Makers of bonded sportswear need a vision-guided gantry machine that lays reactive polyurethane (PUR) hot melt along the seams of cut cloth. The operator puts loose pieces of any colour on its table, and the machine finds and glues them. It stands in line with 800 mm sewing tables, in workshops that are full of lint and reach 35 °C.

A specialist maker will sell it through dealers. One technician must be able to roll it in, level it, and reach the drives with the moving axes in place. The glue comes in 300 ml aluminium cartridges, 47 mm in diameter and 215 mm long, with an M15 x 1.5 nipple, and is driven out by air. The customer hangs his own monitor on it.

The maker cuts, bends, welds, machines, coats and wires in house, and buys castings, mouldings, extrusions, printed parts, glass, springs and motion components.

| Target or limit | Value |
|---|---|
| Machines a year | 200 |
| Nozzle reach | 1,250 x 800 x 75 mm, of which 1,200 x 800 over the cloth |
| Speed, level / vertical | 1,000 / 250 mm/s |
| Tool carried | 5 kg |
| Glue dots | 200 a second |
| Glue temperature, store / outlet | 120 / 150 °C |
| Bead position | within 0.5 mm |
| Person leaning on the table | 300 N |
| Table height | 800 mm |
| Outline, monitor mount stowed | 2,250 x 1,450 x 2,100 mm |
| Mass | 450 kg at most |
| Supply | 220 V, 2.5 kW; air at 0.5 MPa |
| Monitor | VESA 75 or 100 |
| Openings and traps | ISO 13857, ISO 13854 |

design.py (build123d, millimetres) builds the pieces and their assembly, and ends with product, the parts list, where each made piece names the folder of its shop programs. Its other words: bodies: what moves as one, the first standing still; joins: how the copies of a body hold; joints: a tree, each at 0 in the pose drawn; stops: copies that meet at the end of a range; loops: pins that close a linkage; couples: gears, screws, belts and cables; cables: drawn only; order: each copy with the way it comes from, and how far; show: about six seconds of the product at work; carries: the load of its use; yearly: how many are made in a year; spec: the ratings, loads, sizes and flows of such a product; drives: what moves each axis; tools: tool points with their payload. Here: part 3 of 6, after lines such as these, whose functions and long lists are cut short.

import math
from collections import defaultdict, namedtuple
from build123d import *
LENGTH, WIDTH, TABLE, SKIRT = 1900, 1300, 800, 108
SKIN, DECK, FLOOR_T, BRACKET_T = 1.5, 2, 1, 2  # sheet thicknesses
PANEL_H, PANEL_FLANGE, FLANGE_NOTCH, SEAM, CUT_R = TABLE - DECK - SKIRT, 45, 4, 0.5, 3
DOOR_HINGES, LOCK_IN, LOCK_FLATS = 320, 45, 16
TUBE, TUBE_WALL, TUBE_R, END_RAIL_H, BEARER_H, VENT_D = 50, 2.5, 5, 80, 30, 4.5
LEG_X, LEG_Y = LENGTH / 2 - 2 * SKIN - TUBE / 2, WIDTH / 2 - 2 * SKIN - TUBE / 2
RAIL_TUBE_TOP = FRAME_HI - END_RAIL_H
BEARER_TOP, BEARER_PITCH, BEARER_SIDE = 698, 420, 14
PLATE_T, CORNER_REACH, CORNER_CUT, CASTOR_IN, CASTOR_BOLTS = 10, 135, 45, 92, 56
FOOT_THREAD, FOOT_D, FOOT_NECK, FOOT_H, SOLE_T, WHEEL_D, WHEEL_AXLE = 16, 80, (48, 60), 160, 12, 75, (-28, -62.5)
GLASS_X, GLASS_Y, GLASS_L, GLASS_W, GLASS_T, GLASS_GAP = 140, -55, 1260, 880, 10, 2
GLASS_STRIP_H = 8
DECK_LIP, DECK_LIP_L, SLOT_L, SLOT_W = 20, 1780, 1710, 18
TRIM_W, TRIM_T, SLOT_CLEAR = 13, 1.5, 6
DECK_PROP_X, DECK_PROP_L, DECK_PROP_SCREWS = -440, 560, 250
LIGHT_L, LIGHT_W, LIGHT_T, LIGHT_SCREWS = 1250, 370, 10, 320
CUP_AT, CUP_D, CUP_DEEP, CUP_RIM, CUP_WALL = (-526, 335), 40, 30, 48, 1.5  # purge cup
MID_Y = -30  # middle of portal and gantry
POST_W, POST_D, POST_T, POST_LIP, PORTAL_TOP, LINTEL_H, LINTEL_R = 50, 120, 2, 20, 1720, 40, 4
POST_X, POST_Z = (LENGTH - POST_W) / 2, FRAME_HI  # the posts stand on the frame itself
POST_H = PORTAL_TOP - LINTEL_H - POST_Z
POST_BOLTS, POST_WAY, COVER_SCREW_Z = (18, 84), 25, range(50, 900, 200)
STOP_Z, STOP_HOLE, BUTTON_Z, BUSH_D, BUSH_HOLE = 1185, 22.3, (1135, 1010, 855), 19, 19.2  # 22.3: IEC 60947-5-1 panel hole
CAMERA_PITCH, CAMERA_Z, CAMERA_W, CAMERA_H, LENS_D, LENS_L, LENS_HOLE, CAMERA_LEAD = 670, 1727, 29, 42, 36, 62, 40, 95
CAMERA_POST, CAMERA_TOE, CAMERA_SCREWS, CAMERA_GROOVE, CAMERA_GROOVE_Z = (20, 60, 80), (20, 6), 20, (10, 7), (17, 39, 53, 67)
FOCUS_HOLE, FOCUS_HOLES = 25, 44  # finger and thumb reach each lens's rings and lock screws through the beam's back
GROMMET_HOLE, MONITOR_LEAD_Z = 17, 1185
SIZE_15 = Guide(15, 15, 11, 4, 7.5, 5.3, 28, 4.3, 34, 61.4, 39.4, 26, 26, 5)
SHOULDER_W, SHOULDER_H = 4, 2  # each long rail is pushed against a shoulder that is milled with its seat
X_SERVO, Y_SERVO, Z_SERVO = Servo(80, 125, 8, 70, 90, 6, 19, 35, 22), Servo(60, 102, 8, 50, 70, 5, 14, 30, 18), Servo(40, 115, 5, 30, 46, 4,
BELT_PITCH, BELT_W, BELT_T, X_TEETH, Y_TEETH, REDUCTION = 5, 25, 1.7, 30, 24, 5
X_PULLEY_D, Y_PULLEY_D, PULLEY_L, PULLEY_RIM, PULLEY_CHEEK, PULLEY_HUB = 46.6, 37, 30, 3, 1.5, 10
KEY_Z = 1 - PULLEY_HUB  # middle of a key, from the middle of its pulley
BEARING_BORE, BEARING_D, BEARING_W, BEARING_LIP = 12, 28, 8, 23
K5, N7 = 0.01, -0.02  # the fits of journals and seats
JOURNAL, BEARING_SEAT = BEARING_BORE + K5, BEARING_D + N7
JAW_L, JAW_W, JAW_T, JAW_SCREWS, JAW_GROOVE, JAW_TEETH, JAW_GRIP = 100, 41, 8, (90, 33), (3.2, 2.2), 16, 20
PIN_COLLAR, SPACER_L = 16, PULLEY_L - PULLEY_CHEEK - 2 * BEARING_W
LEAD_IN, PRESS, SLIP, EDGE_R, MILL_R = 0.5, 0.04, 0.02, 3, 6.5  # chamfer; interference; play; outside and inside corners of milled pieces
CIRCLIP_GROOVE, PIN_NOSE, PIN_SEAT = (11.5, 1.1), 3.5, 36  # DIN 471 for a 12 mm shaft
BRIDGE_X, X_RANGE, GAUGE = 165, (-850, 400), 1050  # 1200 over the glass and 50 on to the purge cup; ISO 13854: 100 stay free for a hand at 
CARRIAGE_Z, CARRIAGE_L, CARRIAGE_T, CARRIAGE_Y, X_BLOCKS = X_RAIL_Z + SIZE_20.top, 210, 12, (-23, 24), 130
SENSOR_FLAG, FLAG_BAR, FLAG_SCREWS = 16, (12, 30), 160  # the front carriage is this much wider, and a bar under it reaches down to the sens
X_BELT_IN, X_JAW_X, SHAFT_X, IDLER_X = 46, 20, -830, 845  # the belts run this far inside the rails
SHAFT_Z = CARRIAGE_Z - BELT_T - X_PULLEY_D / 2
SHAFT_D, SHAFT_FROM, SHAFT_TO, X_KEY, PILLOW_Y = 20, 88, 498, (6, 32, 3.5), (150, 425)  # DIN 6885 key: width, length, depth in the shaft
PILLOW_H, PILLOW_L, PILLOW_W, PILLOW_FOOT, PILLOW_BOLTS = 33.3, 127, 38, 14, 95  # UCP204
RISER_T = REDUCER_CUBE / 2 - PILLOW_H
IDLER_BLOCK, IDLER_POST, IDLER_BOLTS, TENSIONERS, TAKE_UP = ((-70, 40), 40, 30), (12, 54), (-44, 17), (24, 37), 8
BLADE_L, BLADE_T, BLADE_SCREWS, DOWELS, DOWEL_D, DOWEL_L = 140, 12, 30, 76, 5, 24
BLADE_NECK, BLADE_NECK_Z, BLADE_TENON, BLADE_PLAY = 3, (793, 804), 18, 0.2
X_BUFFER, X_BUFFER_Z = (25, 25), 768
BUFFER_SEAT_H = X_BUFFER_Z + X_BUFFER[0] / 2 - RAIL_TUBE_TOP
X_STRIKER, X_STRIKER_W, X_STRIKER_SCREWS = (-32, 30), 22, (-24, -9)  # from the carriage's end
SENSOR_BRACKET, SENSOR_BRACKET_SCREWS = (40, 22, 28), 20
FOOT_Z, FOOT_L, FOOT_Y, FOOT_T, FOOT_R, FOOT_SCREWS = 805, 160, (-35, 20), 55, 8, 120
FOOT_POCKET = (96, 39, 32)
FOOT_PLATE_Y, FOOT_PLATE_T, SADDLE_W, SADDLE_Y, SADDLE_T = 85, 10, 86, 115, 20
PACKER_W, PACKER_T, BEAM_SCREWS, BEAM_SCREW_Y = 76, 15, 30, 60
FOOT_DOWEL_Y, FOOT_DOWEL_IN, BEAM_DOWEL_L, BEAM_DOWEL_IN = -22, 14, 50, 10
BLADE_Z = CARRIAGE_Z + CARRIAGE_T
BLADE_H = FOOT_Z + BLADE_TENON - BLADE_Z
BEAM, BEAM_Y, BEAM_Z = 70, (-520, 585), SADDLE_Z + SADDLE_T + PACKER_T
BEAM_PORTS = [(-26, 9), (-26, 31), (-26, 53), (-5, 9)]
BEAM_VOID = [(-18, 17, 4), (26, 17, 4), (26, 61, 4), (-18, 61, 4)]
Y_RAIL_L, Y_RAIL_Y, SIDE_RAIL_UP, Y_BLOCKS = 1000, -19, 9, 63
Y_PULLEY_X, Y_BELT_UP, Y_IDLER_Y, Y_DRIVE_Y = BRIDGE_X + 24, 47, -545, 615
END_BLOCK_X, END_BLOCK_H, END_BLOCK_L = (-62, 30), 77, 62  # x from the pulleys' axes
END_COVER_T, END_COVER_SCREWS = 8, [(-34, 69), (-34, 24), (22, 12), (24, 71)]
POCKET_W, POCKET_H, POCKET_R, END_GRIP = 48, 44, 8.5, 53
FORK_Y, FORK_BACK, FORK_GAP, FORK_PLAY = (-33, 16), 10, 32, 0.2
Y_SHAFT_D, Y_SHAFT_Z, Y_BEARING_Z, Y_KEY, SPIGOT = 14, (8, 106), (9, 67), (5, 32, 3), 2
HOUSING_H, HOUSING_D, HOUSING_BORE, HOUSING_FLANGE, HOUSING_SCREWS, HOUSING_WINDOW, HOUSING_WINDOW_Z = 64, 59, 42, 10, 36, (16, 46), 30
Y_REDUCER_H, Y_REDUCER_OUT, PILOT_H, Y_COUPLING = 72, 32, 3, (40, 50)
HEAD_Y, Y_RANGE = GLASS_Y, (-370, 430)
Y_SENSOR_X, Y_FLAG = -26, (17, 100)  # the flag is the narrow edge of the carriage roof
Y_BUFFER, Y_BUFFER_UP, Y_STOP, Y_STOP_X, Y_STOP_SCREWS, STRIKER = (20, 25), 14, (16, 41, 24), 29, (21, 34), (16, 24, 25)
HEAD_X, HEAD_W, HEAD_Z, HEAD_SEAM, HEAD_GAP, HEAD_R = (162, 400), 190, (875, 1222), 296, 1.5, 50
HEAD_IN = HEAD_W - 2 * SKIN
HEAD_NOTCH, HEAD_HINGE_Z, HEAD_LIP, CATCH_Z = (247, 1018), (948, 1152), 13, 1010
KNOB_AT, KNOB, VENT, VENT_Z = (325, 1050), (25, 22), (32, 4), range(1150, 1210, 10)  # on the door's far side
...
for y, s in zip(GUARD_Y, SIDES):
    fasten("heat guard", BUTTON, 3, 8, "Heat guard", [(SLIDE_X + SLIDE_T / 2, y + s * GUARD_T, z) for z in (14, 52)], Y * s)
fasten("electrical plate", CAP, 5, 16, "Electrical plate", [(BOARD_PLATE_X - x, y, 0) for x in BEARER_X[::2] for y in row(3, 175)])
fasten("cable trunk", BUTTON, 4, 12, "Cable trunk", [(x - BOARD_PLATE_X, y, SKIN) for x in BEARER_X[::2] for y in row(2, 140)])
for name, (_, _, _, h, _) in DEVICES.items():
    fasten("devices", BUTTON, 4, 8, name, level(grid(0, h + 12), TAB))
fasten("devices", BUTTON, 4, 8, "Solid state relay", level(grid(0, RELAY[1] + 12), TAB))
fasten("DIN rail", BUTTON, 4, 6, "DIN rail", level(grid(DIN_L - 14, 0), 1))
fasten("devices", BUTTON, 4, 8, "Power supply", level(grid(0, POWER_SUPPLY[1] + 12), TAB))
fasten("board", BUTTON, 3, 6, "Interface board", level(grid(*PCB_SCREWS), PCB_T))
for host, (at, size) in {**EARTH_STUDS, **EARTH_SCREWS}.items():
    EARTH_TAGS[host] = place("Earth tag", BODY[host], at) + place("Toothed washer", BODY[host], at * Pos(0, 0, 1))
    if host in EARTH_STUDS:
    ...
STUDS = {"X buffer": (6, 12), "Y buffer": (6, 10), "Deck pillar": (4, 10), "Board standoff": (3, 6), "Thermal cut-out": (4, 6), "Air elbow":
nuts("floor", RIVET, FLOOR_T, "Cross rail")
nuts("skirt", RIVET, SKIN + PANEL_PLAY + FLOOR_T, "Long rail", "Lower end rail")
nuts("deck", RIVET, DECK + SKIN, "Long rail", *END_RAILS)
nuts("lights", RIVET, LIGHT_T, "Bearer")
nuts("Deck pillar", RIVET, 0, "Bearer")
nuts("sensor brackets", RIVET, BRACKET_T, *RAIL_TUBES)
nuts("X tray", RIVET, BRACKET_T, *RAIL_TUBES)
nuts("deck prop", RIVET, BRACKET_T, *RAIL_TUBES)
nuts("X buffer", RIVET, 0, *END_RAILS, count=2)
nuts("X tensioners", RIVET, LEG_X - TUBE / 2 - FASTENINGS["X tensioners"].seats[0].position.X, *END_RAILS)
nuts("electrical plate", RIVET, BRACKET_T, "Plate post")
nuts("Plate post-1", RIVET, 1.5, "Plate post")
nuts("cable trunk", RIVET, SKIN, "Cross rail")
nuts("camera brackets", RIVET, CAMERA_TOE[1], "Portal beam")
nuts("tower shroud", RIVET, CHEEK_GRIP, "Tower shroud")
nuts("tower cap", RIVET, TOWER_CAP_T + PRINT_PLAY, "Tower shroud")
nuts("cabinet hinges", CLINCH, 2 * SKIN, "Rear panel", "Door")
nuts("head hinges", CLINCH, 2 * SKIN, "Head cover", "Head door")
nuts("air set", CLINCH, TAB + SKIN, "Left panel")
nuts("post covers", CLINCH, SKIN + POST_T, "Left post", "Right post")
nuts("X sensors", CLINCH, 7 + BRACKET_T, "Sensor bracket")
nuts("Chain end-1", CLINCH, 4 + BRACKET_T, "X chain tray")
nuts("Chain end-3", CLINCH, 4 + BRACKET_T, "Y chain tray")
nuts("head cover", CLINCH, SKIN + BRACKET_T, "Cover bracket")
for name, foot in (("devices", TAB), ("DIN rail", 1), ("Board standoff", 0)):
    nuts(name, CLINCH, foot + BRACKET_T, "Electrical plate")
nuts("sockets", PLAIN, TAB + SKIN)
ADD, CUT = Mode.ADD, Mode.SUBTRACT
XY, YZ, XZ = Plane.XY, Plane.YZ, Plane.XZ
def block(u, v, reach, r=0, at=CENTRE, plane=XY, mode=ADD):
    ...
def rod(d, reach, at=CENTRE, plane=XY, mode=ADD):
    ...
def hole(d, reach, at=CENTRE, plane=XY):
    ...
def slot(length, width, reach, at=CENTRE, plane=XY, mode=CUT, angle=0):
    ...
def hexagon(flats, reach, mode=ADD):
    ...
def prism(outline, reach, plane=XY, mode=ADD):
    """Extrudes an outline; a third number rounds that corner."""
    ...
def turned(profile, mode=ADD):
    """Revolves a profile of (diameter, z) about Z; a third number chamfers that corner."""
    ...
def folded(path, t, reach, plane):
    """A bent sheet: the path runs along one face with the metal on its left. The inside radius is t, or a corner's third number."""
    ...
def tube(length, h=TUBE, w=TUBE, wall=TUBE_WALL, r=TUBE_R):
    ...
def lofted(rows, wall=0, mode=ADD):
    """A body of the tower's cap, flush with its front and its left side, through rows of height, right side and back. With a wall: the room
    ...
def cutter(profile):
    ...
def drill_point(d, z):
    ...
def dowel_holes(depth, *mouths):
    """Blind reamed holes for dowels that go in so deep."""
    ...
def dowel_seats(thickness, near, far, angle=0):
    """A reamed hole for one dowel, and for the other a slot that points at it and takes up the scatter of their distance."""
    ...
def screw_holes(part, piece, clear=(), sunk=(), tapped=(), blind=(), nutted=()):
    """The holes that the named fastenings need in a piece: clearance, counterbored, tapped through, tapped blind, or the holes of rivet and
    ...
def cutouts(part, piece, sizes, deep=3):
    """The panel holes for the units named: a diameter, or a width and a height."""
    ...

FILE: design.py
def make_electrical_plate():
    edge, lip = BOARD_PLATE_H / 2, BOARD_PLATE_LIP - BRACKET_T
    with BuildPart() as part:
        folded([(-edge, lip), (-edge, -BRACKET_T), (edge, -BRACKET_T), (edge, lip)], BRACKET_T, BOARD_PLATE_L, YZ)
        cutouts(part, "Electrical plate", {"Earth tag": 4})
        screw_holes(part, "Electrical plate", clear=["electrical plate"], nutted=["devices", "DIN rail", "Board standoff"])
    return part.part


def channel(width, height, t, reach, plane):
    folded([(-width / 2, height), (-width / 2, 0), (width / 2, 0), (width / 2, height)], t, reach, plane)


def make_cable_trunk():
    with BuildPart() as part:
        channel(TRUNK_W, TRUNK_H, SKIN, BOARD_PLATE_L, YZ)
        screw_holes(part, "Cable trunk", clear=["cable trunk"])
    return part.part


def make_interface_board():
    with BuildPart() as part:
        block(PCB_L, PCB_W, (0, PCB_T))
        hole(3.2, (0, PCB_T), grid(*PCB_SCREWS))
    return part.part


# ---------------------------------------------------------------- portal


def post():
    """A lipped channel, open toward the table."""
    web, lip, side = POST_W / 2, SKIN - POST_W / 2, POST_D / 2
    folded([(lip, POST_LIP - side), (lip, -side), (web, -side), (web, side), (lip, side), (lip, side - POST_LIP)], POST_T, (0, POST_H), XY)


def make_left_post():
    with BuildPart() as part:
        post()
        cutouts(part, "Left post", {"Stop button body": STOP_HOLE, "Push button": BUSH_HOLE, "Grommet": GROMMET_HOLE, "Earth tag": 4})
        screw_holes(part, "Left post", clear=["monitor arm"], nutted=["post covers"])
    return part.part


def make_right_post():
    with BuildPart() as part:
        post()
        cutouts(part, "Right post", {"Stop button body": STOP_HOLE})
        screw_holes(part, "Right post", nutted=["post covers"])
    return part.part


def make_post_plate():
    with BuildPart() as part:
        block((SKIN + POST_T - POST_W / 2, POST_W / 2 - POST_T), POST_D - 2 * POST_T, (0, PLATE_T), CUT_R)
        hole(POST_WAY, (0, PLATE_T), [(LEG_X - POST_X, 0)])
        screw_holes(part, "Post plate", tapped=["post feet"])
    return part.part


def make_post_cover():
    with BuildPart() as part:
        block(POST_D - 3 * POST_T, (TABLE - POST_Z + SEAM, POST_H - SEAM), (0, SKIN), POST_T, plane=YZ)
        screw_holes(part, "Post cover", clear=["post covers"])
    return part.part


def make_portal_beam():
    with BuildPart() as part:
        tube(LENGTH - 2 * POST_T, LINTEL_H, POST_D, POST_T, LINTEL_R)
        hole(LENS_HOLE, LINTEL_H, grid(CAMERA_PITCH, 0, (GLASS_X, 0)))
        hole(FOCUS_HOLE, (0, POST_D), [(GLASS_X + lens + x, 0) for lens in row(2, CAMERA_PITCH) for x in row(2, FOCUS_HOLES)], XZ)
        hole(POST_WAY, (-LINTEL_H, 0), grid(2 * LEG_X, 0))
        cutouts(part, "Portal beam", {"Grommet": GROMMET_HOLE})
        screw_holes(part, "Portal beam", sunk=["post heads"], nutted=["camera brackets"])
    return part.part


def make_beam_cap():
    with BuildPart() as part:
        block(POST_D, LINTEL_H, (0, POST_T), LINTEL_R)
    return part.part


def make_camera_bracket():
    """It carries the camera, and its ribs shed the camera's heat."""
    (thick, wide, high), (toe, toe_t) = CAMERA_POST, CAMERA_TOE
    with BuildPart() as part:
        prism([(0, 0), (0, high), (-thick, high), (-thick, toe_t), (-thick - toe, toe_t), (-thick - toe, 0)], wide, XZ)
        block((0, CAMERA_GROOVE[0]), CAMERA_GROOVE[1], wide, at=[(-thick, z) for z in CAMERA_GROOVE_Z], plane=XZ, mode=CUT)
        screw_holes(part, "Camera bracket", clear=["camera brackets", "cameras"])
    return part.part


# ---------------------------------------------------------------- X axis


def keyway(d, key, z):
    slot(key[1], key[0], (d / 2 - key[2], d), [(0, z)], YZ, angle=90)


def make_cross_shaft():
    length = SHAFT_TO - SHAFT_FROM
    with BuildPart() as part:
        turned([(0, 0), (SHAFT_D - SLIP, 0, LEAD_IN), (SHAFT_D - SLIP, length, LEAD_IN), (0, length)])
        keyway(SHAFT_D, X_KEY, BELT_OUT + KEY_Z - SHAFT_FROM)
    return part.part


def make_bearing_riser():
    with BuildPart() as part:
        block(PILLOW_L, PILLOW_W, (0, RISER_T), EDGE_R)
        screw_holes(part, "Bearing riser", clear=["pillow blocks"])
    return part.part


def make_idler_block():
    """It slides on its slots to tension the belt: one post takes the tensioning screws, the other the end buffer."""
    length, width, height = IDLER_BLOCK
    with BuildPart() as part:
        block(length, width, (0, IDLER_POST[1]))
        block((length[0], length[0] + IDLER_POST[0]), X_BUFFER[0], (0, BUFFER_SEAT_H))
        block((length[0] + IDLER_POST[0], length[1] - IDLER_POST[0]), width, (height, IDLER_POST[1]), mode=CUT)
        slot(CLEARANCE[6] + TAKE_UP, CLEARANCE[6], (0, height), [(x, 0) for x in IDLER_BOLTS])
        hole(BEARING_BORE, width, [(0, SHAFT_Z - RAIL_TUBE_TOP)], XZ)
        lead_in(part, BEARING_BORE)
        screw_holes(part, "Idler block", clear=["X tensioners"], tapped=["X buffer"])
    return part.part


def lead_in(part, d, z=None):
    """Chamfers the mouths of the bore of that diameter, or only the one at height z."""
    mouths = [edge for edge in part.edges().filter_by(GeomType.CIRCLE) if edge.is_closed and abs(edge.radius - d / 2) < 0.001]
    chamfer([edge for edge in mouths if z is None or abs(edge.arc_center.Z - z) < 0.001], LEAD_IN)


def idler_profile(d):
    end, cheek, rim = PULLEY_L / 2, PULLEY_L / 2 - PULLEY_CHEEK, d + 2 * PULLEY_RIM
    return [(BEARING_LIP, -end), (rim, -end), (rim, -cheek), (d, -cheek), (d, cheek), (rim, cheek), (rim, end), (BEARING_SEAT, end, LEAD_IN), (BEARING_SEAT, -cheek), (BEARING_LIP, -cheek)]


def make_x_idler():
    with BuildPart() as part:
        turned(idler_profile(X_PULLEY_D))
    return part.part


def make_y_idler():
    with BuildPart() as part:
        turned(idler_profile(Y_PULLEY_D))
    return part.part


def make_x_idler_pin():
    face, seat, clip = IDLER_BLOCK[1] / 2 - X_BELT_IN, PULLEY_CHEEK - PULLEY_L / 2, PULLEY_L / 2
    (groove, wide), d, shank = CIRCLIP_GROOVE, JOURNAL, BEARING_BORE + PRESS
    with BuildPart() as part:
        turned([(0, face - PIN_SEAT), (shank, face - PIN_SEAT, LEAD_IN), (shank, face), (PIN_COLLAR, face), (PIN_COLLAR, seat), (d, seat),
                (d, clip), (groove, clip), (groove, clip + wide), (d, clip + wide), (d, clip + PIN_NOSE, LEAD_IN), (0, clip + PIN_NOSE)])
    return part.part


def make_idler_spacer():
    with BuildPart() as part:
        rod(PIN_COLLAR, (0, SPACER_L))
        hole(BEARING_BORE + 0.2, (0, SPACER_L))
    return part.part


def make_sensor_bracket():
    width, shelf, drop = SENSOR_BRACKET
    with BuildPart() as part:
        folded([(0, -drop), (0, 0), (-shelf, 0)], BRACKET_T, width, YZ)
        screw_holes(part, "Sensor bracket", clear=["sensor brackets"], nutted=["X sensors"])
    return part.part


def make_x_chain_tray():
    back = X_TRAY_TOP - AT["X chain tray"][0].position.Z
    with BuildPart() as part:
        folded([(0, back), (0, 0), (X_TRAY_W, 0), (X_TRAY_W, X_TRAY_LIP)], BRACKET_T, X_TRAY_X[1] - X_TRAY_X[0], YZ)
        slot(*TRAY_WAY, (0, BRACKET_T), [tuple(AT["Tray grommet"][0].position - AT["X chain tray"][0].position)[:2]], angle=90)
        screw_holes(part, "X chain tray", clear=["X tray"], nutted=["Chain end-1"])
    return part.part


def make_tray_wall():
    end, floor = (X_TRAY_X[1] - X_TRAY_X[0]) / 2 + SKIN, AT["X chain tray"][0].position.Z
    with BuildPart() as part:
        folded([(-end, 0), (-end, X_TRAY_W), (end, X_TRAY_W), (end, 0)], SKIN, (0, TRAY_WALL_TOP - floor), XY)
        hole(DRIVER_WAY, (X_TRAY_W, X_TRAY_W + SKIN), [(x, RAIL_TUBE_TOP - TUBE / 2 - floor) for x in row(4, X_TRAY_SCREWS)], XZ)
    return part.part


def make_slot_floor():
    end = X_TRAY_X[0] - 4 * SKIN
    with BuildPart() as part:
        folded([(end, -SLOT_FLOOR_DROP), (end, 0), (-DECK_LIP_L / 2, 0)], DECK, SLOT_FLOOR_Y, XZ)
        block((end - 4 * DECK, end), (0, MID_Y + GAUGE / 2 + TUBE / 2 + BRACKET_T), (-SLOT_FLOOR_DROP, 0), mode=CUT)  # the carriage passes beside the flap
    return part.part


def make_deck_prop():
    """Left of the chain's tray it carries the rear deck from the rail tube."""
    with BuildPart() as part:
        block(DECK_PROP_L, (TUBE_R - TUBE / 2, X_TRAY_TOP - DECK - RAIL_TUBE_TOP + TUBE / 2), (0, BRACKET_T), CUT_R)
        screw_holes(part, "Deck prop", clear=["deck prop"])
    return part.part


def make_front_carriage(flag=SENSOR_FLAG):
    end, tab, tip, outer, inner = CARRIAGE_L / 2, JAW_L / 2 + 2, X_BELT_IN + JAW_W / 2 + 2.5, CARRIAGE_Y[0] - flag, CARRIAGE_Y[1]
    left, right = [[(s * end, outer, EDGE_R), (s * end, inner, EDGE_R), (X_JAW_X + s * tab, inner, MILL_R), (X_JAW_X + s * tab, tip, EDGE_R)] for s in SIDES]
    with BuildPart() as part:
        prism(right + left[::-1], (0, CARRIAGE_T))
        dowel_seats(CARRIAGE_T, *grid(DOWELS, 0))
        screw_holes(part, "Front carriage", sunk=["X blocks", "blades", "X jaws", "sensor flag"], tapped=["X strikers"])
    return part.part


def make_rear_carriage():
    front = make_front_carriage(flag=0)
    with BuildPart() as part:
        mirror(front, YZ)
    return part.part


def make_x_striker():
    """It meets the buffer with its whole face, ahead of the guide blocks, and its step leads the blow into the carriage's edge."""
    with BuildPart() as part:
        block(X_STRIKER, X_STRIKER_W, X_STRIKER_W)
        block((X_STRIKER[0], 0), X_STRIKER_W, (-X_STRIKER_W, BLADE_Z - X_BUFFER_Z), mode=CUT)
        screw_holes(part, "X striker", sunk=["X strikers"])
    return part.part


def make_sensor_flag():
    with BuildPart() as part:
        block(CARRIAGE_L, *FLAG_BAR)
        screw_holes(part, "Sensor flag", blind=["sensor flag"])
    return part.part


def make_belt_jaw():
    """Its grooves take eight HTD 5M teeth of each end of a belt."""
    floor = JAW_T - BELT_T
    with BuildPart() as part:
        block(JAW_L, JAW_W, (0, JAW_T), EDGE_R)
        block(JAW_L, BELT_W + 1, (floor, JAW_T), mode=CUT)
        block(JAW_GROOVE[0], JAW_W, (floor - JAW_GROOVE[1], JAW_T), at=[(x, 0) for x in row(JAW_TEETH, BELT_PITCH)], mode=CUT)
        screw_holes(part, "Belt jaw", tapped=["X jaws"])
    return part.part


def make_blade():
    """Its neck runs in the deck's slot, and its top is let into the bridge's foot."""
    with BuildPart() as part:
        block(BLADE_L, BLADE_T, (0, BLADE_H))
        block(BLADE_L, BLADE_T - BLADE_NECK, [z - BLADE_Z for z in BLADE_NECK_Z], at=grid(0, BLADE_T), mode=CUT)
        dowel_holes(DOWEL_L / 2, *[facing((x, 0, 0), -Z) for x in row(2, DOWELS)])
        screw_holes(part, "Blade", blind=["blades", "bridge feet"])
    return part.part

# ---------------------------------------------------------------- bridge


def make_bridge_foot():
    with BuildPart() as part:
        block(FOOT_L, FOOT_Y, (0, FOOT_T), FOOT_R)
        block(*FOOT_POCKET[:2], (FOOT_T - FOOT_POCKET[2], FOOT_T), POCKET_R, [(0, sum(FOOT_Y) / 2)], mode=CUT)
        slot(BLADE_L + BLADE_T + 1, BLADE_T + BLADE_PLAY, (0, BLADE_TENON))
        dowel_holes(FOOT_DOWEL_IN, *level(FOOT_DOWELS, FOOT_T))
        screw_holes(part, "Bridge foot", clear=["bridge feet"])
    return part.part


def make_foot_plate():
    with BuildPart() as part:
        block(FOOT_L, (FOOT_Y[0], FOOT_PLATE_Y), (0, FOOT_PLATE_T), FOOT_R)
        dowel_seats(FOOT_PLATE_T, *FOOT_DOWELS)
        dowel_holes(BEAM_DOWEL_L - BEAM_DOWEL_IN - PACKER_T - SADDLE_T, *[Pos(*p, FOOT_PLATE_T) for p in BEAM_DOWELS])
        screw_holes(part, "Foot plate", clear=["beam"], sunk=["bridge feet"], tapped=["Y tray"])
    return part.part


def make_saddle():
    with BuildPart() as part:
        block(SADDLE_W, (FOOT_Y[0], SADDLE_Y), (0, SADDLE_T), EDGE_R)
        hole(DOWEL_D, (0, SADDLE_T), BEAM_DOWELS)
        screw_holes(part, "Saddle", clear=["beam"])
    return part.part


def make_packer():
    with BuildPart() as part:
        block(PACKER_W, (FOOT_Y[0], FOOT_PLATE_Y), (0, PACKER_T), EDGE_R)
        hole(DOWEL_D, (0, PACKER_T), BEAM_DOWELS)
        screw_holes(part, "Packer", clear=["beam"])
    return part.part


def beam_extrusion(stock=0):
    """An extrusion with four screw ports, and a shoulder beside each rail's seat; the belt returns through its hollow. Seats and shoulders carry the stock."""
    side, top_edge, side_edge = BEAM / 2, -SIZE_15.w / 2, SIDE_RAIL_UP + SIZE_15.w / 2
    with BuildPart() as part:
        prism([(-side, 0, 1), (side + stock, 0), (side + stock, side_edge - stock), (side + SHOULDER_H, side_edge - stock), (side + SHOULDER_H, side_edge + SHOULDER_W),
               (side, side_edge + SHOULDER_W), (side, BEAM + stock), (top_edge + stock, BEAM + stock), (top_edge + stock, BEAM + SHOULDER_H),
               (top_edge - SHOULDER_W, BEAM + SHOULDER_H), (top_edge - SHOULDER_W, BEAM), (-side, BEAM, 1)], BEAM_Y, XZ)
        prism(BEAM_VOID, BEAM_Y, XZ, CUT)
        hole(TAP_DRILL[6], BEAM_Y, BEAM_PORTS, XZ)
    return part.part


def make_bridge_beam():
    with BuildPart() as part:
        add(beam_extrusion())
        dowel_holes(BEAM_DOWEL_IN, *[at * facing((*p, 0), -Z) for at in at_rails(0, 0) for p in BEAM_DOWELS])
        screw_holes(part, "Bridge beam", tapped=["top rail"], blind=["side rail", "front end", "rear end", "beam", "Y sensors", "Y stops", "X anchor", "Bridge beam-1"])
    return part.part


def end_block(way, z):
    """Its pocket goes right through: with the cover off, the belt is led round the wheel by hand."""
    block(END_BLOCK_X, (0, END_BLOCK_H), (0, way * END_BLOCK_L), EDGE_R, plane=XZ)
    block(POCKET_W, POCKET_H, (0, way * END_BLOCK_L), POCKET_R, [(0, z)], XZ, CUT)


def make_front_end_block():
    with BuildPart() as part:
        end_block(-1, Y_BELT_UP)
        screw_holes(part, "Front end block", sunk=["front end"], blind=["front cover"])
    return part.part


def make_rear_end_block():
    axis = [(0, Y_DRIVE_Y - BEAM_Y[1])]
    with BuildPart() as part:
        end_block(1, Y_BELT_UP + 1 - PULLEY_HUB / 2)
        hole(BEARING_SEAT, (Y_BEARING_Z[0], END_BLOCK_H), axis)  # seats of two 6001 bearings
        hole(BEARING_LIP, (0, END_BLOCK_H), axis)  # an anvil backs the lower inner ring through it as the shaft is pressed in
        lead_in(part, BEARING_SEAT, END_BLOCK_H)
        screw_holes(part, "Rear end block", sunk=["rear end"], tapped=["coupling housing"], blind=["rear cover"])
    return part.part


def make_end_cover():
    """In front its middle hole takes the tensioning screw; at the rear it shows how the belt tracks."""
    with BuildPart() as part:
        block(END_BLOCK_X, (0, END_BLOCK_H), END_COVER_T, EDGE_R, plane=XZ)
        screw_holes(part, "End cover", clear=["front cover", "Y tensioner"])
    return part.part


def make_y_stop():
    width, length, height = Y_STOP
    with BuildPart() as part:
        block(width, (0, length), (0, height), 1)
        screw_holes(part, "Y stop", sunk=["Y stops"], blind=["Y buffer"])
    return part.part


def make_idler_fork():
    top = POCKET_H / 2 - FORK_PLAY
    with BuildPart() as part:
        block(POCKET_W - 2 * FORK_PLAY, 2 * top, FORK_Y, POCKET_R, plane=XZ)
        block(POCKET_W, (FORK_Y[0] + FORK_BACK, FORK_Y[1]), FORK_GAP, mode=CUT)
        hole(BEARING_BORE, (-top, 0))
        hole(PIN_COLLAR, (0, top))
        screw_holes(part, "Idler fork", tapped=["Y tensioner"])
    return part.part


def make_y_idler_pin():
    end, seat, d = POCKET_H / 2 - 2 * FORK_PLAY, PULLEY_CHEEK - PULLEY_L / 2, JOURNAL
    with BuildPart() as part:
        turned([(0, -end), (PIN_COLLAR + PRESS, -end, LEAD_IN), (PIN_COLLAR + PRESS, seat, LEAD_IN), (d, seat), (d, end, LEAD_IN), (0, end)])
    return part.part


def make_y_shaft():
    (foot, top), low, high, d = Y_SHAFT_Z, Y_BEARING_Z[0] + BEARING_W, Y_BEARING_Z[1], Y_SHAFT_D - SLIP
    with BuildPart() as part:
        turned([(0, foot), (JOURNAL, foot, LEAD_IN), (JOURNAL, low), (d, low), (d, high), (JOURNAL, high), (JOURNAL, top, LEAD_IN), (0, top)])
        keyway(Y_SHAFT_D, Y_KEY, Y_BELT_UP + KEY_Z)
    return part.part


def spigot(d, bore):
    """It centres the piece in a bearing seat and holds the outer ring down."""
    turned([(bore, 0), (bore, -SPIGOT), (d - 2 * SLIP, -SPIGOT), (d - 2 * SLIP, 0)])


def make_coupling_housing():
    neck = HOUSING_H - HOUSING_FLANGE
    with BuildPart() as part:
        rod(HOUSING_D, (0, neck))
        block(Y_SERVO.frame, Y_SERVO.frame, (neck, HOUSING_H), EDGE_R)
        spigot(BEARING_SEAT, BEARING_LIP)
        hole(BEARING_LIP, (0, HOUSING_H))
        hole(HOUSING_BORE, (2 * SPIGOT, HOUSING_H))
        hole(Y_SERVO.pilot, (HOUSING_H - PILOT_H - 1, HOUSING_H))  # register of the size 60 reducer, 50 H7
        lead_in(part, Y_SERVO.pilot, HOUSING_H)
        block(*HOUSING_WINDOW, (0, HOUSING_D), MILL_R, [(0, HOUSING_WINDOW_Z)], YZ, CUT)
        screw_holes(part, "Coupling housing", sunk=["coupling housing"], tapped=["Y motor"])
    return part.part


def make_y_chain_tray():
    with BuildPart() as part:
        channel(Y_TRAY_W, Y_TRAY_H, BRACKET_T, Y_TRAY_Y, XZ)
        screw_holes(part, "Y chain tray", clear=["Y tray"], nutted=["Chain end-3"])
    return part.part


def make_x_chain_anchor():
    with BuildPart() as part:
        block(*X_ANCHOR, (0, BEAM_Z - X_CHAIN_Z[1] - LINK_FLOOR), EDGE_R)
        screw_holes(part, "X chain anchor", sunk=["X anchor"], blind=["Chain end-2"])
    return part.part


# ---------------------------------------------------------------- head


def make_carriage_plate():
    top, floor = FACE_Z[1] - FACE_Z[0], FACE_SLOT_Z - FACE_Z[0]
    with BuildPart() as part:
        block((0, top), FACE_W, (0, FACE_T), EDGE_R)
        block((floor, top + MILL_R), FACE_SLOT_W, (0, FACE_T), MILL_R, mode=CUT)
        screw_holes(part, "Carriage plate", sunk=["side blocks", "carriage"], tapped=["Z rail", "Z sensor", "cover brackets", "Carriage plate-1"], blind=["head plate", "Z stop"])
    return part.part


def make_carriage_roof():
    _, seat, deep = TAIL_BEARING
    back, step, flag = ROOF_X - SCREW_X, ROOF_X - SCREW_X + Y_FLAG[0], Y_FLAG[1] / 2
    half = [(FACE_X - SCREW_X, FACE_W / 2, EDGE_R), (step, FACE_W / 2, EDGE_R), (step, flag, MILL_R), (back, flag, EDGE_R)]
    with BuildPart() as part:
        prism(half + [(x, -y, r) for x, y, r in half[::-1]], (0, FACE_T))
        hole(seat + N7, (FACE_T - deep, FACE_T))  # seat of a 608 bearing
        hole(seat - 4, (0, FACE_T))
        lead_in(part, seat + N7, FACE_T)
        screw_holes(part, "Carriage roof", clear=["belt block"], sunk=["top blocks", "back plate foot"], blind=["carriage"])
    return part.part


def make_belt_block():
    """Its nose meets the buffers. With its two screws out of the roof, the head rolls away and leaves the belt's clamp open."""
    top, (wide, high, reach) = ROOF_Z - BEAM_Z - Y_BELT_UP, STRIKER
    with BuildPart() as part:
        block(JAW_L + 4, (-JAW_W / 2, top), (0, FACE_X - Y_BELT_BACK - SEAM), EDGE_R)
        block(wide, (top - high, top), (-reach, 0))
        block(JAW_L + 4, JAW_W + 4, (JAW_GRIP - JAW_T, FACE_X), mode=CUT)  # room for the heads of the jaw's screws
        screw_holes(part, "Belt block", clear=["Y jaw"], blind=["belt block"])
    return part.part


def make_back_plate():
    with BuildPart() as part:
        block(HEAD_IN - 2 * SEAM, (0, BACK_Z[1] - BACK_Z[0]), (0, BACK_T), EDGE_R)
        block(BACK_WINDOW[0], [z - BACK_Z[0] for z in BACK_WINDOW[1]], (0, BACK_T), MILL_R, mode=CUT)
        cutouts(part, "Back plate", {"Air tee": HOSE_HOLE}, BACK_T)
        hole(HOSE_HOLE, (0, BACK_T), [(REGULATOR_AT[0] - HEAD_Y, HOSE_Z - BACK_Z[0])])
        screw_holes(part, "Back plate", clear=["back plate head"], tapped=["Y anchor", "regulator", "air tee", "junction box"], blind=["back plate foot"])
    return part.part


def make_head_plate():
    with BuildPart() as part:
        block((HEAD_X[0] + BACK_T - SCREW_X, FACE_X + FACE_T - SCREW_X), FACE_W, (0, FACE_T), EDGE_R)
        hole(THRUST_LIP, (0, FACE_T))
        hole(LEAD_HOLE, (0, FACE_T), HOOD_WAYS[::2])
        screw_holes(part, "Head plate", sunk=["head plate"], tapped=["thrust block", "Z top stop"], blind=["back plate head"])
    return part.part


def make_thrust_block():
    with BuildPart() as part:
        block(THRUST_W, THRUST_W, (0, THRUST_H - THRUST_NIP), EDGE_R)
        hole(THRUST_D, (THRUST_FLOOR, THRUST_H))  # seat of two 7000 bearings
        hole(THRUST_LIP, (0, THRUST_H))
        lead_in(part, THRUST_D, THRUST_H - THRUST_NIP)
        screw_holes(part, "Thrust block", clear=["thrust block"], blind=["tower cheeks"])
    return part.part


def make_z_motor_mount():
    bore = THRUST_LIP + 1
    with BuildPart() as part:
        block(THRUST_W, THRUST_W, (0, MOUNT_FLANGE), EDGE_R)
        block(MOUNT_W, MOUNT_W, (0, MOUNT_H), EDGE_R)
        spigot(THRUST_D, bore)
        hole(bore, (0, MOUNT_H))
        hole(Z_SERVO.pilot, (MOUNT_H - PILOT_H - 1, MOUNT_H))  # pilot of the 40 mm servo flange
        lead_in(part, Z_SERVO.pilot, MOUNT_H)
        block(*MOUNT_WINDOW, (0, MOUNT_W), MILL_R, [(0, MOUNT_H / 2)], YZ, CUT)
        screw_holes(part, "Z motor mount", clear=["thrust block"], blind=["Z motor"])
    return part.part


def make_z_plate():
    """The dowel next to the valve fixes the nozzle; the other lies in a slot, where the manifold can grow."""
    top, foot, side, back, reach = SLIDE_Z[1] - SLIDE_Z[0], MANIFOLD_H + 7, -SLIDE_Y[0], -SLIDE_Y[1], -GUARD_Y[0]
    near, far = grid(0, MANIFOLD_DOWELS, (MANIFOLD_H / 2, HEAD_Y - HOT_Y))
    with BuildPart() as part:
        prism([(0, back, EDGE_R), (top, back, EDGE_R), (top, side, EDGE_R), (foot, side, MILL_R), (foot, reach, EDGE_R), (0, reach, EDGE_R)], (0, SLIDE_T))
        dowel_seats(SLIDE_T, near, far, 90)
        screw_holes(part, "Z plate", clear=["nut bracket"], sunk=["Z blocks"], tapped=["manifold", "slide terminals"], blind=["heat guard"])
    return part.part


def make_nut_bracket():
    x, y = NUT_RING[0] / 2, NUT_RING[1] / 2
    half = [(SLIDE_X - SCREW_X, NUT_NECK / 2, 0), (x, NUT_NECK / 2, MILL_R - 1), (x, y, 1), (-x, y, EDGE_R)]
    with BuildPart() as part:
        prism(half + [(u, -v, r) for u, v, r in half[::-1]], (0, NUT_BRACKET_T))
        hole(NUT_D, (0, NUT_BRACKET_T))
        lead_in(part, NUT_D, 0)
        screw_holes(part, "Nut bracket", blind=["ball nut", "nut bracket"])
    return part.part


def make_insulator():
    with BuildPart() as part:
        block(MANIFOLD, MANIFOLD_H, (0, INSULATOR_T), EDGE_R)
        hole(CLEARANCE[DOWEL_D], (0, INSULATOR_T), grid(MANIFOLD_DOWELS, 0))
        screw_holes(part, "Insulator", clear=["manifold"])
    return part.part


def make_manifold():
    """Glue runs from the adapter's plain socket down and across to the valve's port. Both drillings can be rodded, with the cartridge out and the valve off."""
    with BuildPart() as part:
        block(MANIFOLD, MANIFOLD, (0, MANIFOLD_H), EDGE_R)
        hole(SOCKET_D, (MANIFOLD_H - SOCKET_DEEP, MANIFOLD_H))
        lead_in(part, SOCKET_D, MANIFOLD_H)
        turned([(0, MANIFOLD_H), (PORT_D, MANIFOLD_H), *drill_point(PORT_D, PORT_Z - PORT_D / 2)], CUT)
        for d, deep, at in ((PORT_D - 0.3, MANIFOLD / 2, facing((0, MANIFOLD / 2, PORT_Z), Y)), (HEATER_D, HEATER_L + 1, facing((MANIFOLD / 2, HEATER_Y, PORT_Z), X))):
            add(at * cutter([(0, 0), (d, 0), *drill_point(d, -deep)]), mode=CUT)
        dowel_holes((DOWEL_L - INSULATOR_T) / 2, *[facing((-MANIFOLD / 2, y, MANIFOLD_H / 2), -X) for y in row(2, MANIFOLD_DOWELS)])
        screw_holes(part, "Manifold", clear=["manifold"], sunk=["sleeve"], blind=["valve", "heaters", "Thermal cut-out", "Manifold-1"])
    return part.part


def make_heat_break():
    """With the screws and the adapter it passes 0.15 W/K: 5 W from the 150 C manifold, where the 120 C sleeve sheds 20."""
    with BuildPart() as part:
        rod(MANIFOLD, (0, BREAK_T))
        hole(SLEEVE_BORE, (0, BREAK_T))
        screw_holes(part, "Heat break", clear=["sleeve"])
    return part.part


def make_heater_sleeve():
    with BuildPart() as part:
        turned([(SLEEVE_BORE, 0), (MANIFOLD, 0, LEAD_IN), (MANIFOLD, SLEEVE_FOOT), (SLEEVE_D, SLEEVE_FOOT), (SLEEVE_D, SLEEVE_H, CAP_PITCH / 2), (SLEEVE_BORE, SLEEVE_H)])
        screw_holes(part, "Heater sleeve", blind=["sleeve", "Thermal cut-out", "Heater sleeve-1"])
    return part.part


def make_cartridge_adapter():
    """Screwed onto the cold cartridge's M15 x 1.5 nipple at the bench, it lets the cartridge push in and pull out. It seals on the nipple's end, so the thread stays dry."""
    (stem, reach), (groove, down, wide), (seat, squeezed) = STEM, STEM_GROOVE, NIPPLE_SEAL
    floor = ADAPTER_H - NIPPLE_L - squeezed
    with BuildPart() as part:
        turned([(ADAPTER_BORE, -reach), (stem, -reach, 1), (stem, -down - wide), (groove, -down - wide), (groove, -down), (stem, -down), (stem, 0), (ADAPTER_D, 0, 1),
                (ADAPTER_D, ADAPTER_H, 1), (NIPPLE_D, ADAPTER_H), (NIPPLE_D, floor + RELIEF), (seat, floor + RELIEF), (seat, floor), (ADAPTER_BORE, floor)])
    return part.part


def make_air_cap():
    """It plugs the cartridge's mouth, and stands still with its hose while the ring turns."""
    (nose, reach), (groove, down, wide), (boss, top), (clip_d, clip_w) = CAP_NOSE, CAP_GROOVE, CAP_BOSS, CIRCLIP_GROOVE
    clip = CAP_T + CAP_RING_T + CAP_RING_PLAY
    with BuildPart() as part:
        turned([(0, top), (boss, top, LEAD_IN), (boss, clip + clip_w), (clip_d, clip + clip_w), (clip_d, clip), (boss, clip), (boss, CAP_T), (CAP_D, CAP_T, LEAD_IN), (CAP_D, 0),
                (nose, 0), (nose, -down), (groove, -down), (groove, -down - wide), (nose, -down - wide), (nose, -reach, 1), (0, -reach)])  # groove of a 42 x 2.5 O-ring
        hole(TAP_DRILL[5], (-reach, top))
        hole(5, (top - 8, top))  # M5 port
    return part.part


def flute_centres():
    count, d, deep, _ = FLUTES
    return [tuple(at.position)[:2] for at in PolarLocations((CAP_RING_D + d) / 2 - deep, count, 180 / count).local_locations]


def make_cap_ring():
    """The insulating grip. It holds cap and cartridge down, and draws the cap's seal out, which vents the cartridge, before its thread lets go."""
    (_, flute, _, long), rim, core = FLUTES, -CAP_T - CARTRIDGE_PROUD - CAP_GRIP, SLEEVE_D - CAP_PITCH
    thread_end = rim + CAP_THREAD_L
    with BuildPart() as part:
        turned([(CAP_RING_HOLE, CAP_RING_T), (CAP_RING_D, CAP_RING_T, 1), (CAP_RING_D, rim, 1), (SLEEVE_D, rim), (SLEEVE_D, thread_end), (SLEEVE_D + 1, thread_end),
                (SLEEVE_D + 1, thread_end + 2 * CAP_PITCH), (core, thread_end + 2 * CAP_PITCH), (core, 0), (CAP_RING_HOLE, 0)])
        hole(flute, (CAP_RING_T - long, CAP_RING_T), flute_centres())
    return part.part


def guard_outline():
    near, far = GUARD_Y
    return [(SLIDE_X, far), (GUARD_X, far, GUARD_T), (GUARD_X, near + GUARD_BEVEL, GUARD_T), (GUARD_X - GUARD_BEVEL, near, GUARD_T), (SLIDE_X, near)]


def make_heat_guard():
    """Screwed to the cool Z plate, it goes down with the slide and keeps hands and cloth off the manifold and its leads."""
    with BuildPart() as part:
        folded(guard_outline(), GUARD_T, (0, GUARD_Z[1] - GUARD_Z[0]), XY)
        screw_holes(part, "Heat guard", clear=["heat guard"])
    return part.part


def make_guard_floor():
    with BuildPart() as part:
        prism(guard_outline(), (0, GUARD_T))
        hole(GUARD_HOLE, (0, GUARD_T), [(NOZZLE_X, 0)])
    return part.part


def make_cover_bracket():
    wall, web = COVER_BRACKET_LEGS
    with BuildPart() as part:
        folded([(0, web), (0, 0), (wall, 0)], BRACKET_T, COVER_BRACKET_H, XY)
        hole(GROMMET_HOLE, (0, BRACKET_T), COVER_BRACKET_WAYS, YZ)
        screw_holes(part, "Cover bracket", clear=["cover brackets"], nutted=["head cover"])
    return part.part


HEAD_H, HEAD_BACK, HEAD_FRONT = HEAD_Z[1] - HEAD_Z[0], HEAD_X[0] - HEAD_SEAM, HEAD_X[1] - HEAD_SEAM


def beam_notch():
    block((2 * HEAD_BACK, HEAD_NOTCH[0] - HEAD_SEAM), (-HEAD_H, HEAD_NOTCH[1] - HEAD_Z[0]), HEAD_W, CUT_R, plane=XZ, mode=CUT)


def make_head_cover():
    with BuildPart() as part:
        folded([(HEAD_W / 2, HEAD_H), (-HEAD_W / 2, HEAD_H), (-HEAD_W / 2, 0)], SKIN, (HEAD_BACK, -HEAD_GAP / 2), YZ)
        beam_notch()
        cutouts(part, "Head cover", {"Tower shroud": (TOWER_OPENING, TOWER_OPENING), "Hood grommet": GROMMET_HOLE})
        screw_holes(part, "Head cover", clear=["head cover"], nutted=["head hinges"])
    return part.part


def make_head_cover_side():
    with BuildPart() as part:
        block((HEAD_BACK, -HEAD_GAP / 2), (HEAD_IN / 2, HEAD_W / 2), (0, HEAD_H - SKIN))
        beam_notch()
        screw_holes(part, "Head cover side", clear=["head cover", "door catch"])
    return part.part


def make_head_door():
    edge, side, r = HEAD_GAP / 2, HEAD_W / 2, HEAD_R - SKIN
    with BuildPart() as part:
        folded([(edge, -side), (HEAD_FRONT, -side, r), (HEAD_FRONT, side, r), (edge, side), (edge, side - HEAD_LIP)], SKIN, (0, HEAD_H), XY)
        cutouts(part, "Head door", {"Earth tag": 4})
        slot(*VENT, (0, side), [(KNOB_AT[0] - HEAD_SEAM, z - HEAD_Z[0]) for z in VENT_Z], XZ)
        screw_holes(part, "Head door", clear=["door knob"], nutted=["head hinges"])
    return part.part


def make_door_lid():
    edge, side, front, r, lip = HEAD_GAP / 2, HEAD_IN / 2, HEAD_FRONT - SKIN, HEAD_R - SKIN, HEAD_W / 2 - HEAD_LIP - SEAM
    with BuildPart() as part:
        prism([(edge, -side), (front, -side, r), (front, side, r), (edge + 2 * SKIN, side), (edge + 2 * SKIN, lip), (edge, lip)], (0, SKIN))
    return part.part


def make_y_chain_anchor():
    with BuildPart() as part:
        folded([(0, -Y_ANCHOR_H), (0, 0), (Y_CHAIN_X - LINK_W / 2 - HEAD_X[0], 0)], Y_ANCHOR_T, Y_ANCHOR_W, XZ)
        screw_holes(part, "Y chain anchor", clear=["Y anchor"], tapped=["Chain end-4"])
    return part.part


def make_tower_shroud():
    """Its foot straddles the thrust block."""
    with BuildPart() as part:
        block(TOWER_W, TOWER_D, (0, TOWER_H), TUBE_R)
        block(TOWER_W - 2 * TUBE_WALL, TOWER_D - 2 * TUBE_WALL, (0, TOWER_H), TUBE_R - TUBE_WALL, mode=CUT)
        block(TOWER_OPENING, 2 * TOWER_NOTCH, TOWER_W, NOTCH_R, plane=YZ, mode=CUT)
        screw_holes(part, "Tower shroud", nutted=["tower shroud", "tower cap"])
    return part.part


def make_tower_cheek():
    """One on each side ties the tower to the thrust block."""
    with BuildPart() as part:
        prism([(TOWER_W / 2, 0), (CHEEK_FOOT, 0), (*CHEEK_KNEE, EDGE_R), (*CHEEK_TOP, EDGE_R), (TOWER_W / 2, CHEEK_TOP[1])], TOWER_D, XZ)
        block(TOWER_OPENING, 2 * TOWER_NOTCH, THRUST_W, NOTCH_R, plane=YZ, mode=CUT)
        screw_holes(part, "Tower cheek", sunk=["tower cheeks", "tower shroud"])
    return part.part


def make_tower_cap():
    """The Z motor's connector hood: motor and encoder plug in at its front, the brake at the side of its turret."""
    socket = [side + 2 * PRINT_PLAY for side in (TOWER_W, TOWER_D)]
    with BuildPart() as part:
        block(TOWER_CAP_W, TOWER_CAP_D, (0, TOWER_LAP), TOWER_CAP_R)
        lofted(TOWER_HOOD)
        lofted(TOWER_TURRET)
        block(TOWER_CAP_W + 2 * TOWER_RIM, TOWER_CAP_D + 2 * TOWER_RIM, (TOWER_LAP - TOWER_RIM, TOWER_LAP), TOWER_CAP_R + TOWER_RIM)
        block(*socket, (0, TOWER_LAP), TUBE_R, mode=CUT)
        block(TOWER_W - 2 * TUBE_WALL, TOWER_D - 2 * TUBE_WALL, (0, TOWER_LAP + TOWER_CAP_T), TUBE_R - TUBE_WALL, mode=CUT)
        lofted([(TOWER_LAP + 2 * TOWER_CAP_T, TOWER_CAP_W / 2 - 1, TOWER_CAP_D / 2 - 1), *TOWER_HOOD[1:]], TOWER_CAP_T, CUT)
        lofted(TOWER_TURRET, TOWER_CAP_T, CUT)
        slot(*TOWER_VENT, (TOWER_W / 4, TOWER_W), [(0, z) for z in TOWER_VENT_Z], YZ)
        cutouts(part, "Tower cap", {f"{lead} socket": size[0] + PRINT_PLAY for lead, size in TOWER_LEADS.items()})
        screw_holes(part, "Tower cap", clear=["tower cap"])
    return part.part


# ---------------------------------------------------------------- bought: fasteners, bearings and seals

# Head diameter or width across flats, head height, socket
HEADS = {"ISO4762": {3: (5.5, 3, 2.5), 4: (7, 4, 3), 5: (8.5, 5, 4), 6: (10, 6, 5), 8: (13, 8, 6)}, "ISO7380": {3: (5.7, 1.65, 2), 4: (7.6, 2.2, 2.5)},
         "ISO4017": {8: (13, 5.3, 0), 10: (16, 6.4, 0)}, "ISO4026": {5: (5, 0, 2.5), 6: (6, 0, 3)}}

def make_screw(piece):
    standard, size = SCREW_PIECES[piece].split()
    d, length = map(float, size.lstrip("M").split("x"))
    head, high, socket = HEADS[standard][d]
    with BuildPart() as part:
        rod(d, (-length, 0))
        if standard == "ISO4017":
            hexagon(head, (0, high))
        elif high:
            rod(head, (0, high))
            fillet(part.edges().sort_by(Axis.Z)[-1], high / 10 if standard == "ISO4762" else 0.8 * high)
        if socket:
            hexagon(socket, (high - socket / 2, high), CUT)
    return part.part


def make_nut(d, flats, high):
    with BuildPart() as part:
        hexagon(flats, (0, high))
        hole(d, (0, high))
    return part.part


def make_rivet_nut(d):
    """As set: flush with the wall, and upset behind it."""
    size, length, plain = RIVET_NUT[d]
    with BuildPart() as part:
        turned([(d + 0.4, 0), (size, 0), (size, TUBE_WALL), (size + 2, TUBE_WALL), (size + 2, TUBE_WALL + 1.2), (size, TUBE_WALL + 1.2), (size, length), (d, length), (d, plain), (d + 0.4, plain)])
    return part.part


def make_clinch_nut(d):
    shank, body, high = CLINCH_NUT[d]
    with BuildPart() as part:
        turned([(d, -0.9), (shank, -0.9), (shank, 0), (body, 0), (body, high), (d, high)])
    return part.part


def make_earth_stud():
    with BuildPart() as part:
        rod(4, (0, 10))
    return part.part


def make_ring(bore, outside, reach):
    """A washer, a shim, a round nut or one ring of a ball bearing."""
    with BuildPart() as part:
        rod(outside, reach)
        hole(bore, reach)
    return part.part


def make_o_ring(bore, cord):
    with BuildPart() as part:
        Torus((bore + cord) / 2, cord / 2)
    return part.part


def make_circlip():
    with BuildPart() as part:
        rod(16, (0, 1))
        hole(CIRCLIP_GROOVE[0], (0, 1))
        block((0, 8), 2, (0, 1), mode=CUT)
    return part.part


def make_dowel(length=DOWEL_L):
    with BuildPart() as part:
        turned([(0, 0), (DOWEL_D, 0, LEAD_IN), (DOWEL_D, length, LEAD_IN), (0, length)])
    return part.part


def make_key(d, key):
    with BuildPart() as part:
        slot(key[1], key[0], (d / 2 - key[2], d / 2 - key[2] + key[0]), plane=YZ, mode=ADD, angle=90)
    return part.part


def stud(piece):
    rod(STUDS[piece][0], (-STUDS[piece][1], 0))


def make_standoff(piece, flats, length):
    with BuildPart() as part:
        hexagon(flats, (0, length))
        stud(piece)
        hole(STUDS[piece][0], (length - STUDS[piece][1], length))
    return part.part


def make_buffer(piece, d, length):
    with BuildPart() as part:
        turned([(0, 0), (d, 0), (d, length, 2), (0, length)])
        stud(piece)
    return part.part


def make_grommet(d, wall):
    with BuildPart() as part:
        turned([(d - 4, 2.5), (d + 5, 2.5, 1.5), (d + 5, 0), (d, 0), (d, -wall), (d + 2, -wall), (d, -wall - 2.5), (d - 4, -wall - 2.5)])
    return part.part


def make_tray_grommet():
    (long, wide), lip = TRAY_WAY, 2.5
    with BuildPart() as part:
        for more, reach in ((2 * lip, (0, lip)), (0, (-BRACKET_T, 0)), (lip, (-BRACKET_T - lip, -BRACKET_T))):
            slot(long + more, wide + more, reach, mode=ADD)
        slot(long - 4, wide - 4, (-BRACKET_T - lip, lip))
    return part.part


# ---------------------------------------------------------------- bought: feet, castors and door fittings


def make_levelling_foot():
    with BuildPart() as part:
        turned([(0, SOLE_T), (FOOT_D, SOLE_T), (FOOT_D, SOLE_T + 5), (62, 31), (28, FOOT_NECK[0]), (0, FOOT_NECK[0])])
        hexagon(22, FOOT_NECK)
        rod(FOOT_THREAD, (FOOT_NECK[1], FOOT_H))
    return part.part


def make_foot_sole():
    with BuildPart() as part:
        turned([(0, 0), (FOOT_D, 0, 6), (FOOT_D, SOLE_T), (0, SOLE_T)])
    return part.part


def make_castor_plate():
    with BuildPart() as part:
        block(76, 76, (-3, 0), 8)
        turned([(0, -3), (50, -3), (50, -7), (18, -7), (18, -11.1), (26, -11.1), (26, -14), (0, -14)])
        hole(CLEARANCE[8], (-3, 0), grid(CASTOR_BOLTS, CASTOR_BOLTS))
    return part.part


def make_castor_fork():
    with BuildPart() as part:
        rod(58, (-11, -7))
        hole(18.1, (-11, -7))
        for s in SIDES:
            prism([(22, -11), (-22, -11), (-44, -73, 9), (-20, -73, 9), (22, -24)], (s * 14, s * 17), XZ)
        rod(10, 40, [WHEEL_AXLE], XZ)
    return part.part


def make_castor_wheel():
    with BuildPart() as part:
        rod(WHEEL_D, 25)
        fillet(part.edges().filter_by(GeomType.CIRCLE), 4)
        rod(24, 27.6)
        hole(10.1, 28)
    return part.part


HINGE_PIN = (0, -3.5)


def hinge_plate(side, knuckles):
    block((side * 3.7, side * 30), 45, (-SKIN, 0), 4, plane=XZ)
    for reach in knuckles:
        block((0, side * 8), (-SKIN, 0), reach)
        rod(6.6, reach, [HINGE_PIN])


def make_hinge_leaf():
    with BuildPart() as part:
        hinge_plate(-1, [(7.6, 22.5), (-22.5, -7.6)])
        rod(3, 45, [HINGE_PIN])
        screw_holes(part, "Hinge leaf", clear=["head hinges"])
    return part.part


def make_hinge_flap():
    with BuildPart() as part:
        hinge_plate(1, [15])
        hole(3.1, 15, [HINGE_PIN])
        screw_holes(part, "Hinge flap", clear=["head hinges"])
    return part.part


def make_lock_barrel():
    with BuildPart() as part:
        turned([(12, 3), (24, 3, 1), (24, 0), (BUSH_D, 0), (BUSH_D, -16), (12, -16)])
        block(4, BUSH_D, (-16, 0), at=grid(LOCK_FLATS + 4, 0), mode=CUT)
    return part.part


def make_lock_plug():
    with BuildPart() as part:
        turned([(0, 5), (16, 5), (16, 3.05), (11.9, 3.05), (11.9, -16.05), (0, -16.05)])
        block(7, 7, (-20, 0))
        block(1.5, 8, (-4, 5), mode=CUT)
    return part.part


def make_lock_cam():
    with BuildPart() as part:
        folded([(42, -2 * SKIN), (20, -2 * SKIN), (20, -16.05), (-9, -16.05)], 2, 16, XZ)
        block(7, 7, (-20, 0), mode=CUT)
    return part.part


def make_door_knob():
    d, high = KNOB
    with BuildPart() as part:
        turned([(0, 0), (14, 0), (12, high / 2), (d, high - 7), (d, high, 2), (0, high)])
        hole(4, (0, 9))
    return part.part


def make_door_catch():
    with BuildPart() as part:
        block((-20, 0), 38, (0, 12), 2)
        hole(3, (0, 8), grid(0, 28, (-11, 0)))
    return part.part


# ---------------------------------------------------------------- bought: table


def make_glass():
    with BuildPart() as part:
        block(GLASS_L, GLASS_W, (0, GLASS_T))
        chamfer(part.edges(), 1)
    return part.part


def make_glass_strip():
    """Stuck round the pane's edge: it locates the pane between the deck's lips, keeps it off the steel, and keeps lint out of the light well."""
    with BuildPart() as part:
        block(GLASS_L + 2 * GLASS_GAP, GLASS_W + 2 * GLASS_GAP, GLASS_STRIP_H, GLASS_GAP)
        block(GLASS_L, GLASS_W, GLASS_STRIP_H, mode=CUT)
    return part.part


JACK_H = TABLE - GLASS_T - BEARER_TOP


def make_jack_pad():
    """The eight pads are set from above to an indicator on the head, and locked, before the pane is laid in with suction lifters."""
    with BuildPart() as part:
        rod(8, (-BEARER_H - 12, JACK_H))
        rod(20, (JACK_H - 8, JACK_H))
    return part.part


def make_light_panel():
    with BuildPart() as part:
        block(LIGHT_L, LIGHT_W, (0, LIGHT_T))
        block(LIGHT_L - 36, LIGHT_W - 24, (LIGHT_T - 1, LIGHT_T), mode=CUT)
        screw_holes(part, "Light panel", clear=["lights"])
    return part.part


def make_slot_trim():
    nose = (SLOT_W - SLOT_CLEAR) / 2
    with BuildPart() as part:
        block((-nose, TRIM_W - nose), (-DECK - TRIM_T, TRIM_T), SLOT_L - 2 * CUT_R, 1, plane=YZ)
        block((0, TRIM_W), (-DECK, 0), SLOT_L, plane=YZ, mode=CUT)
    return part.part


def make_purge_cup():
    with BuildPart() as part:
        rod(CUP_D, (-CUP_DEEP, 0))
        rod(CUP_RIM, (0, CUP_WALL))
        hole(CUP_D - 2 * CUP_WALL, (CUP_WALL - CUP_DEEP, CUP_WALL))
    return part.part
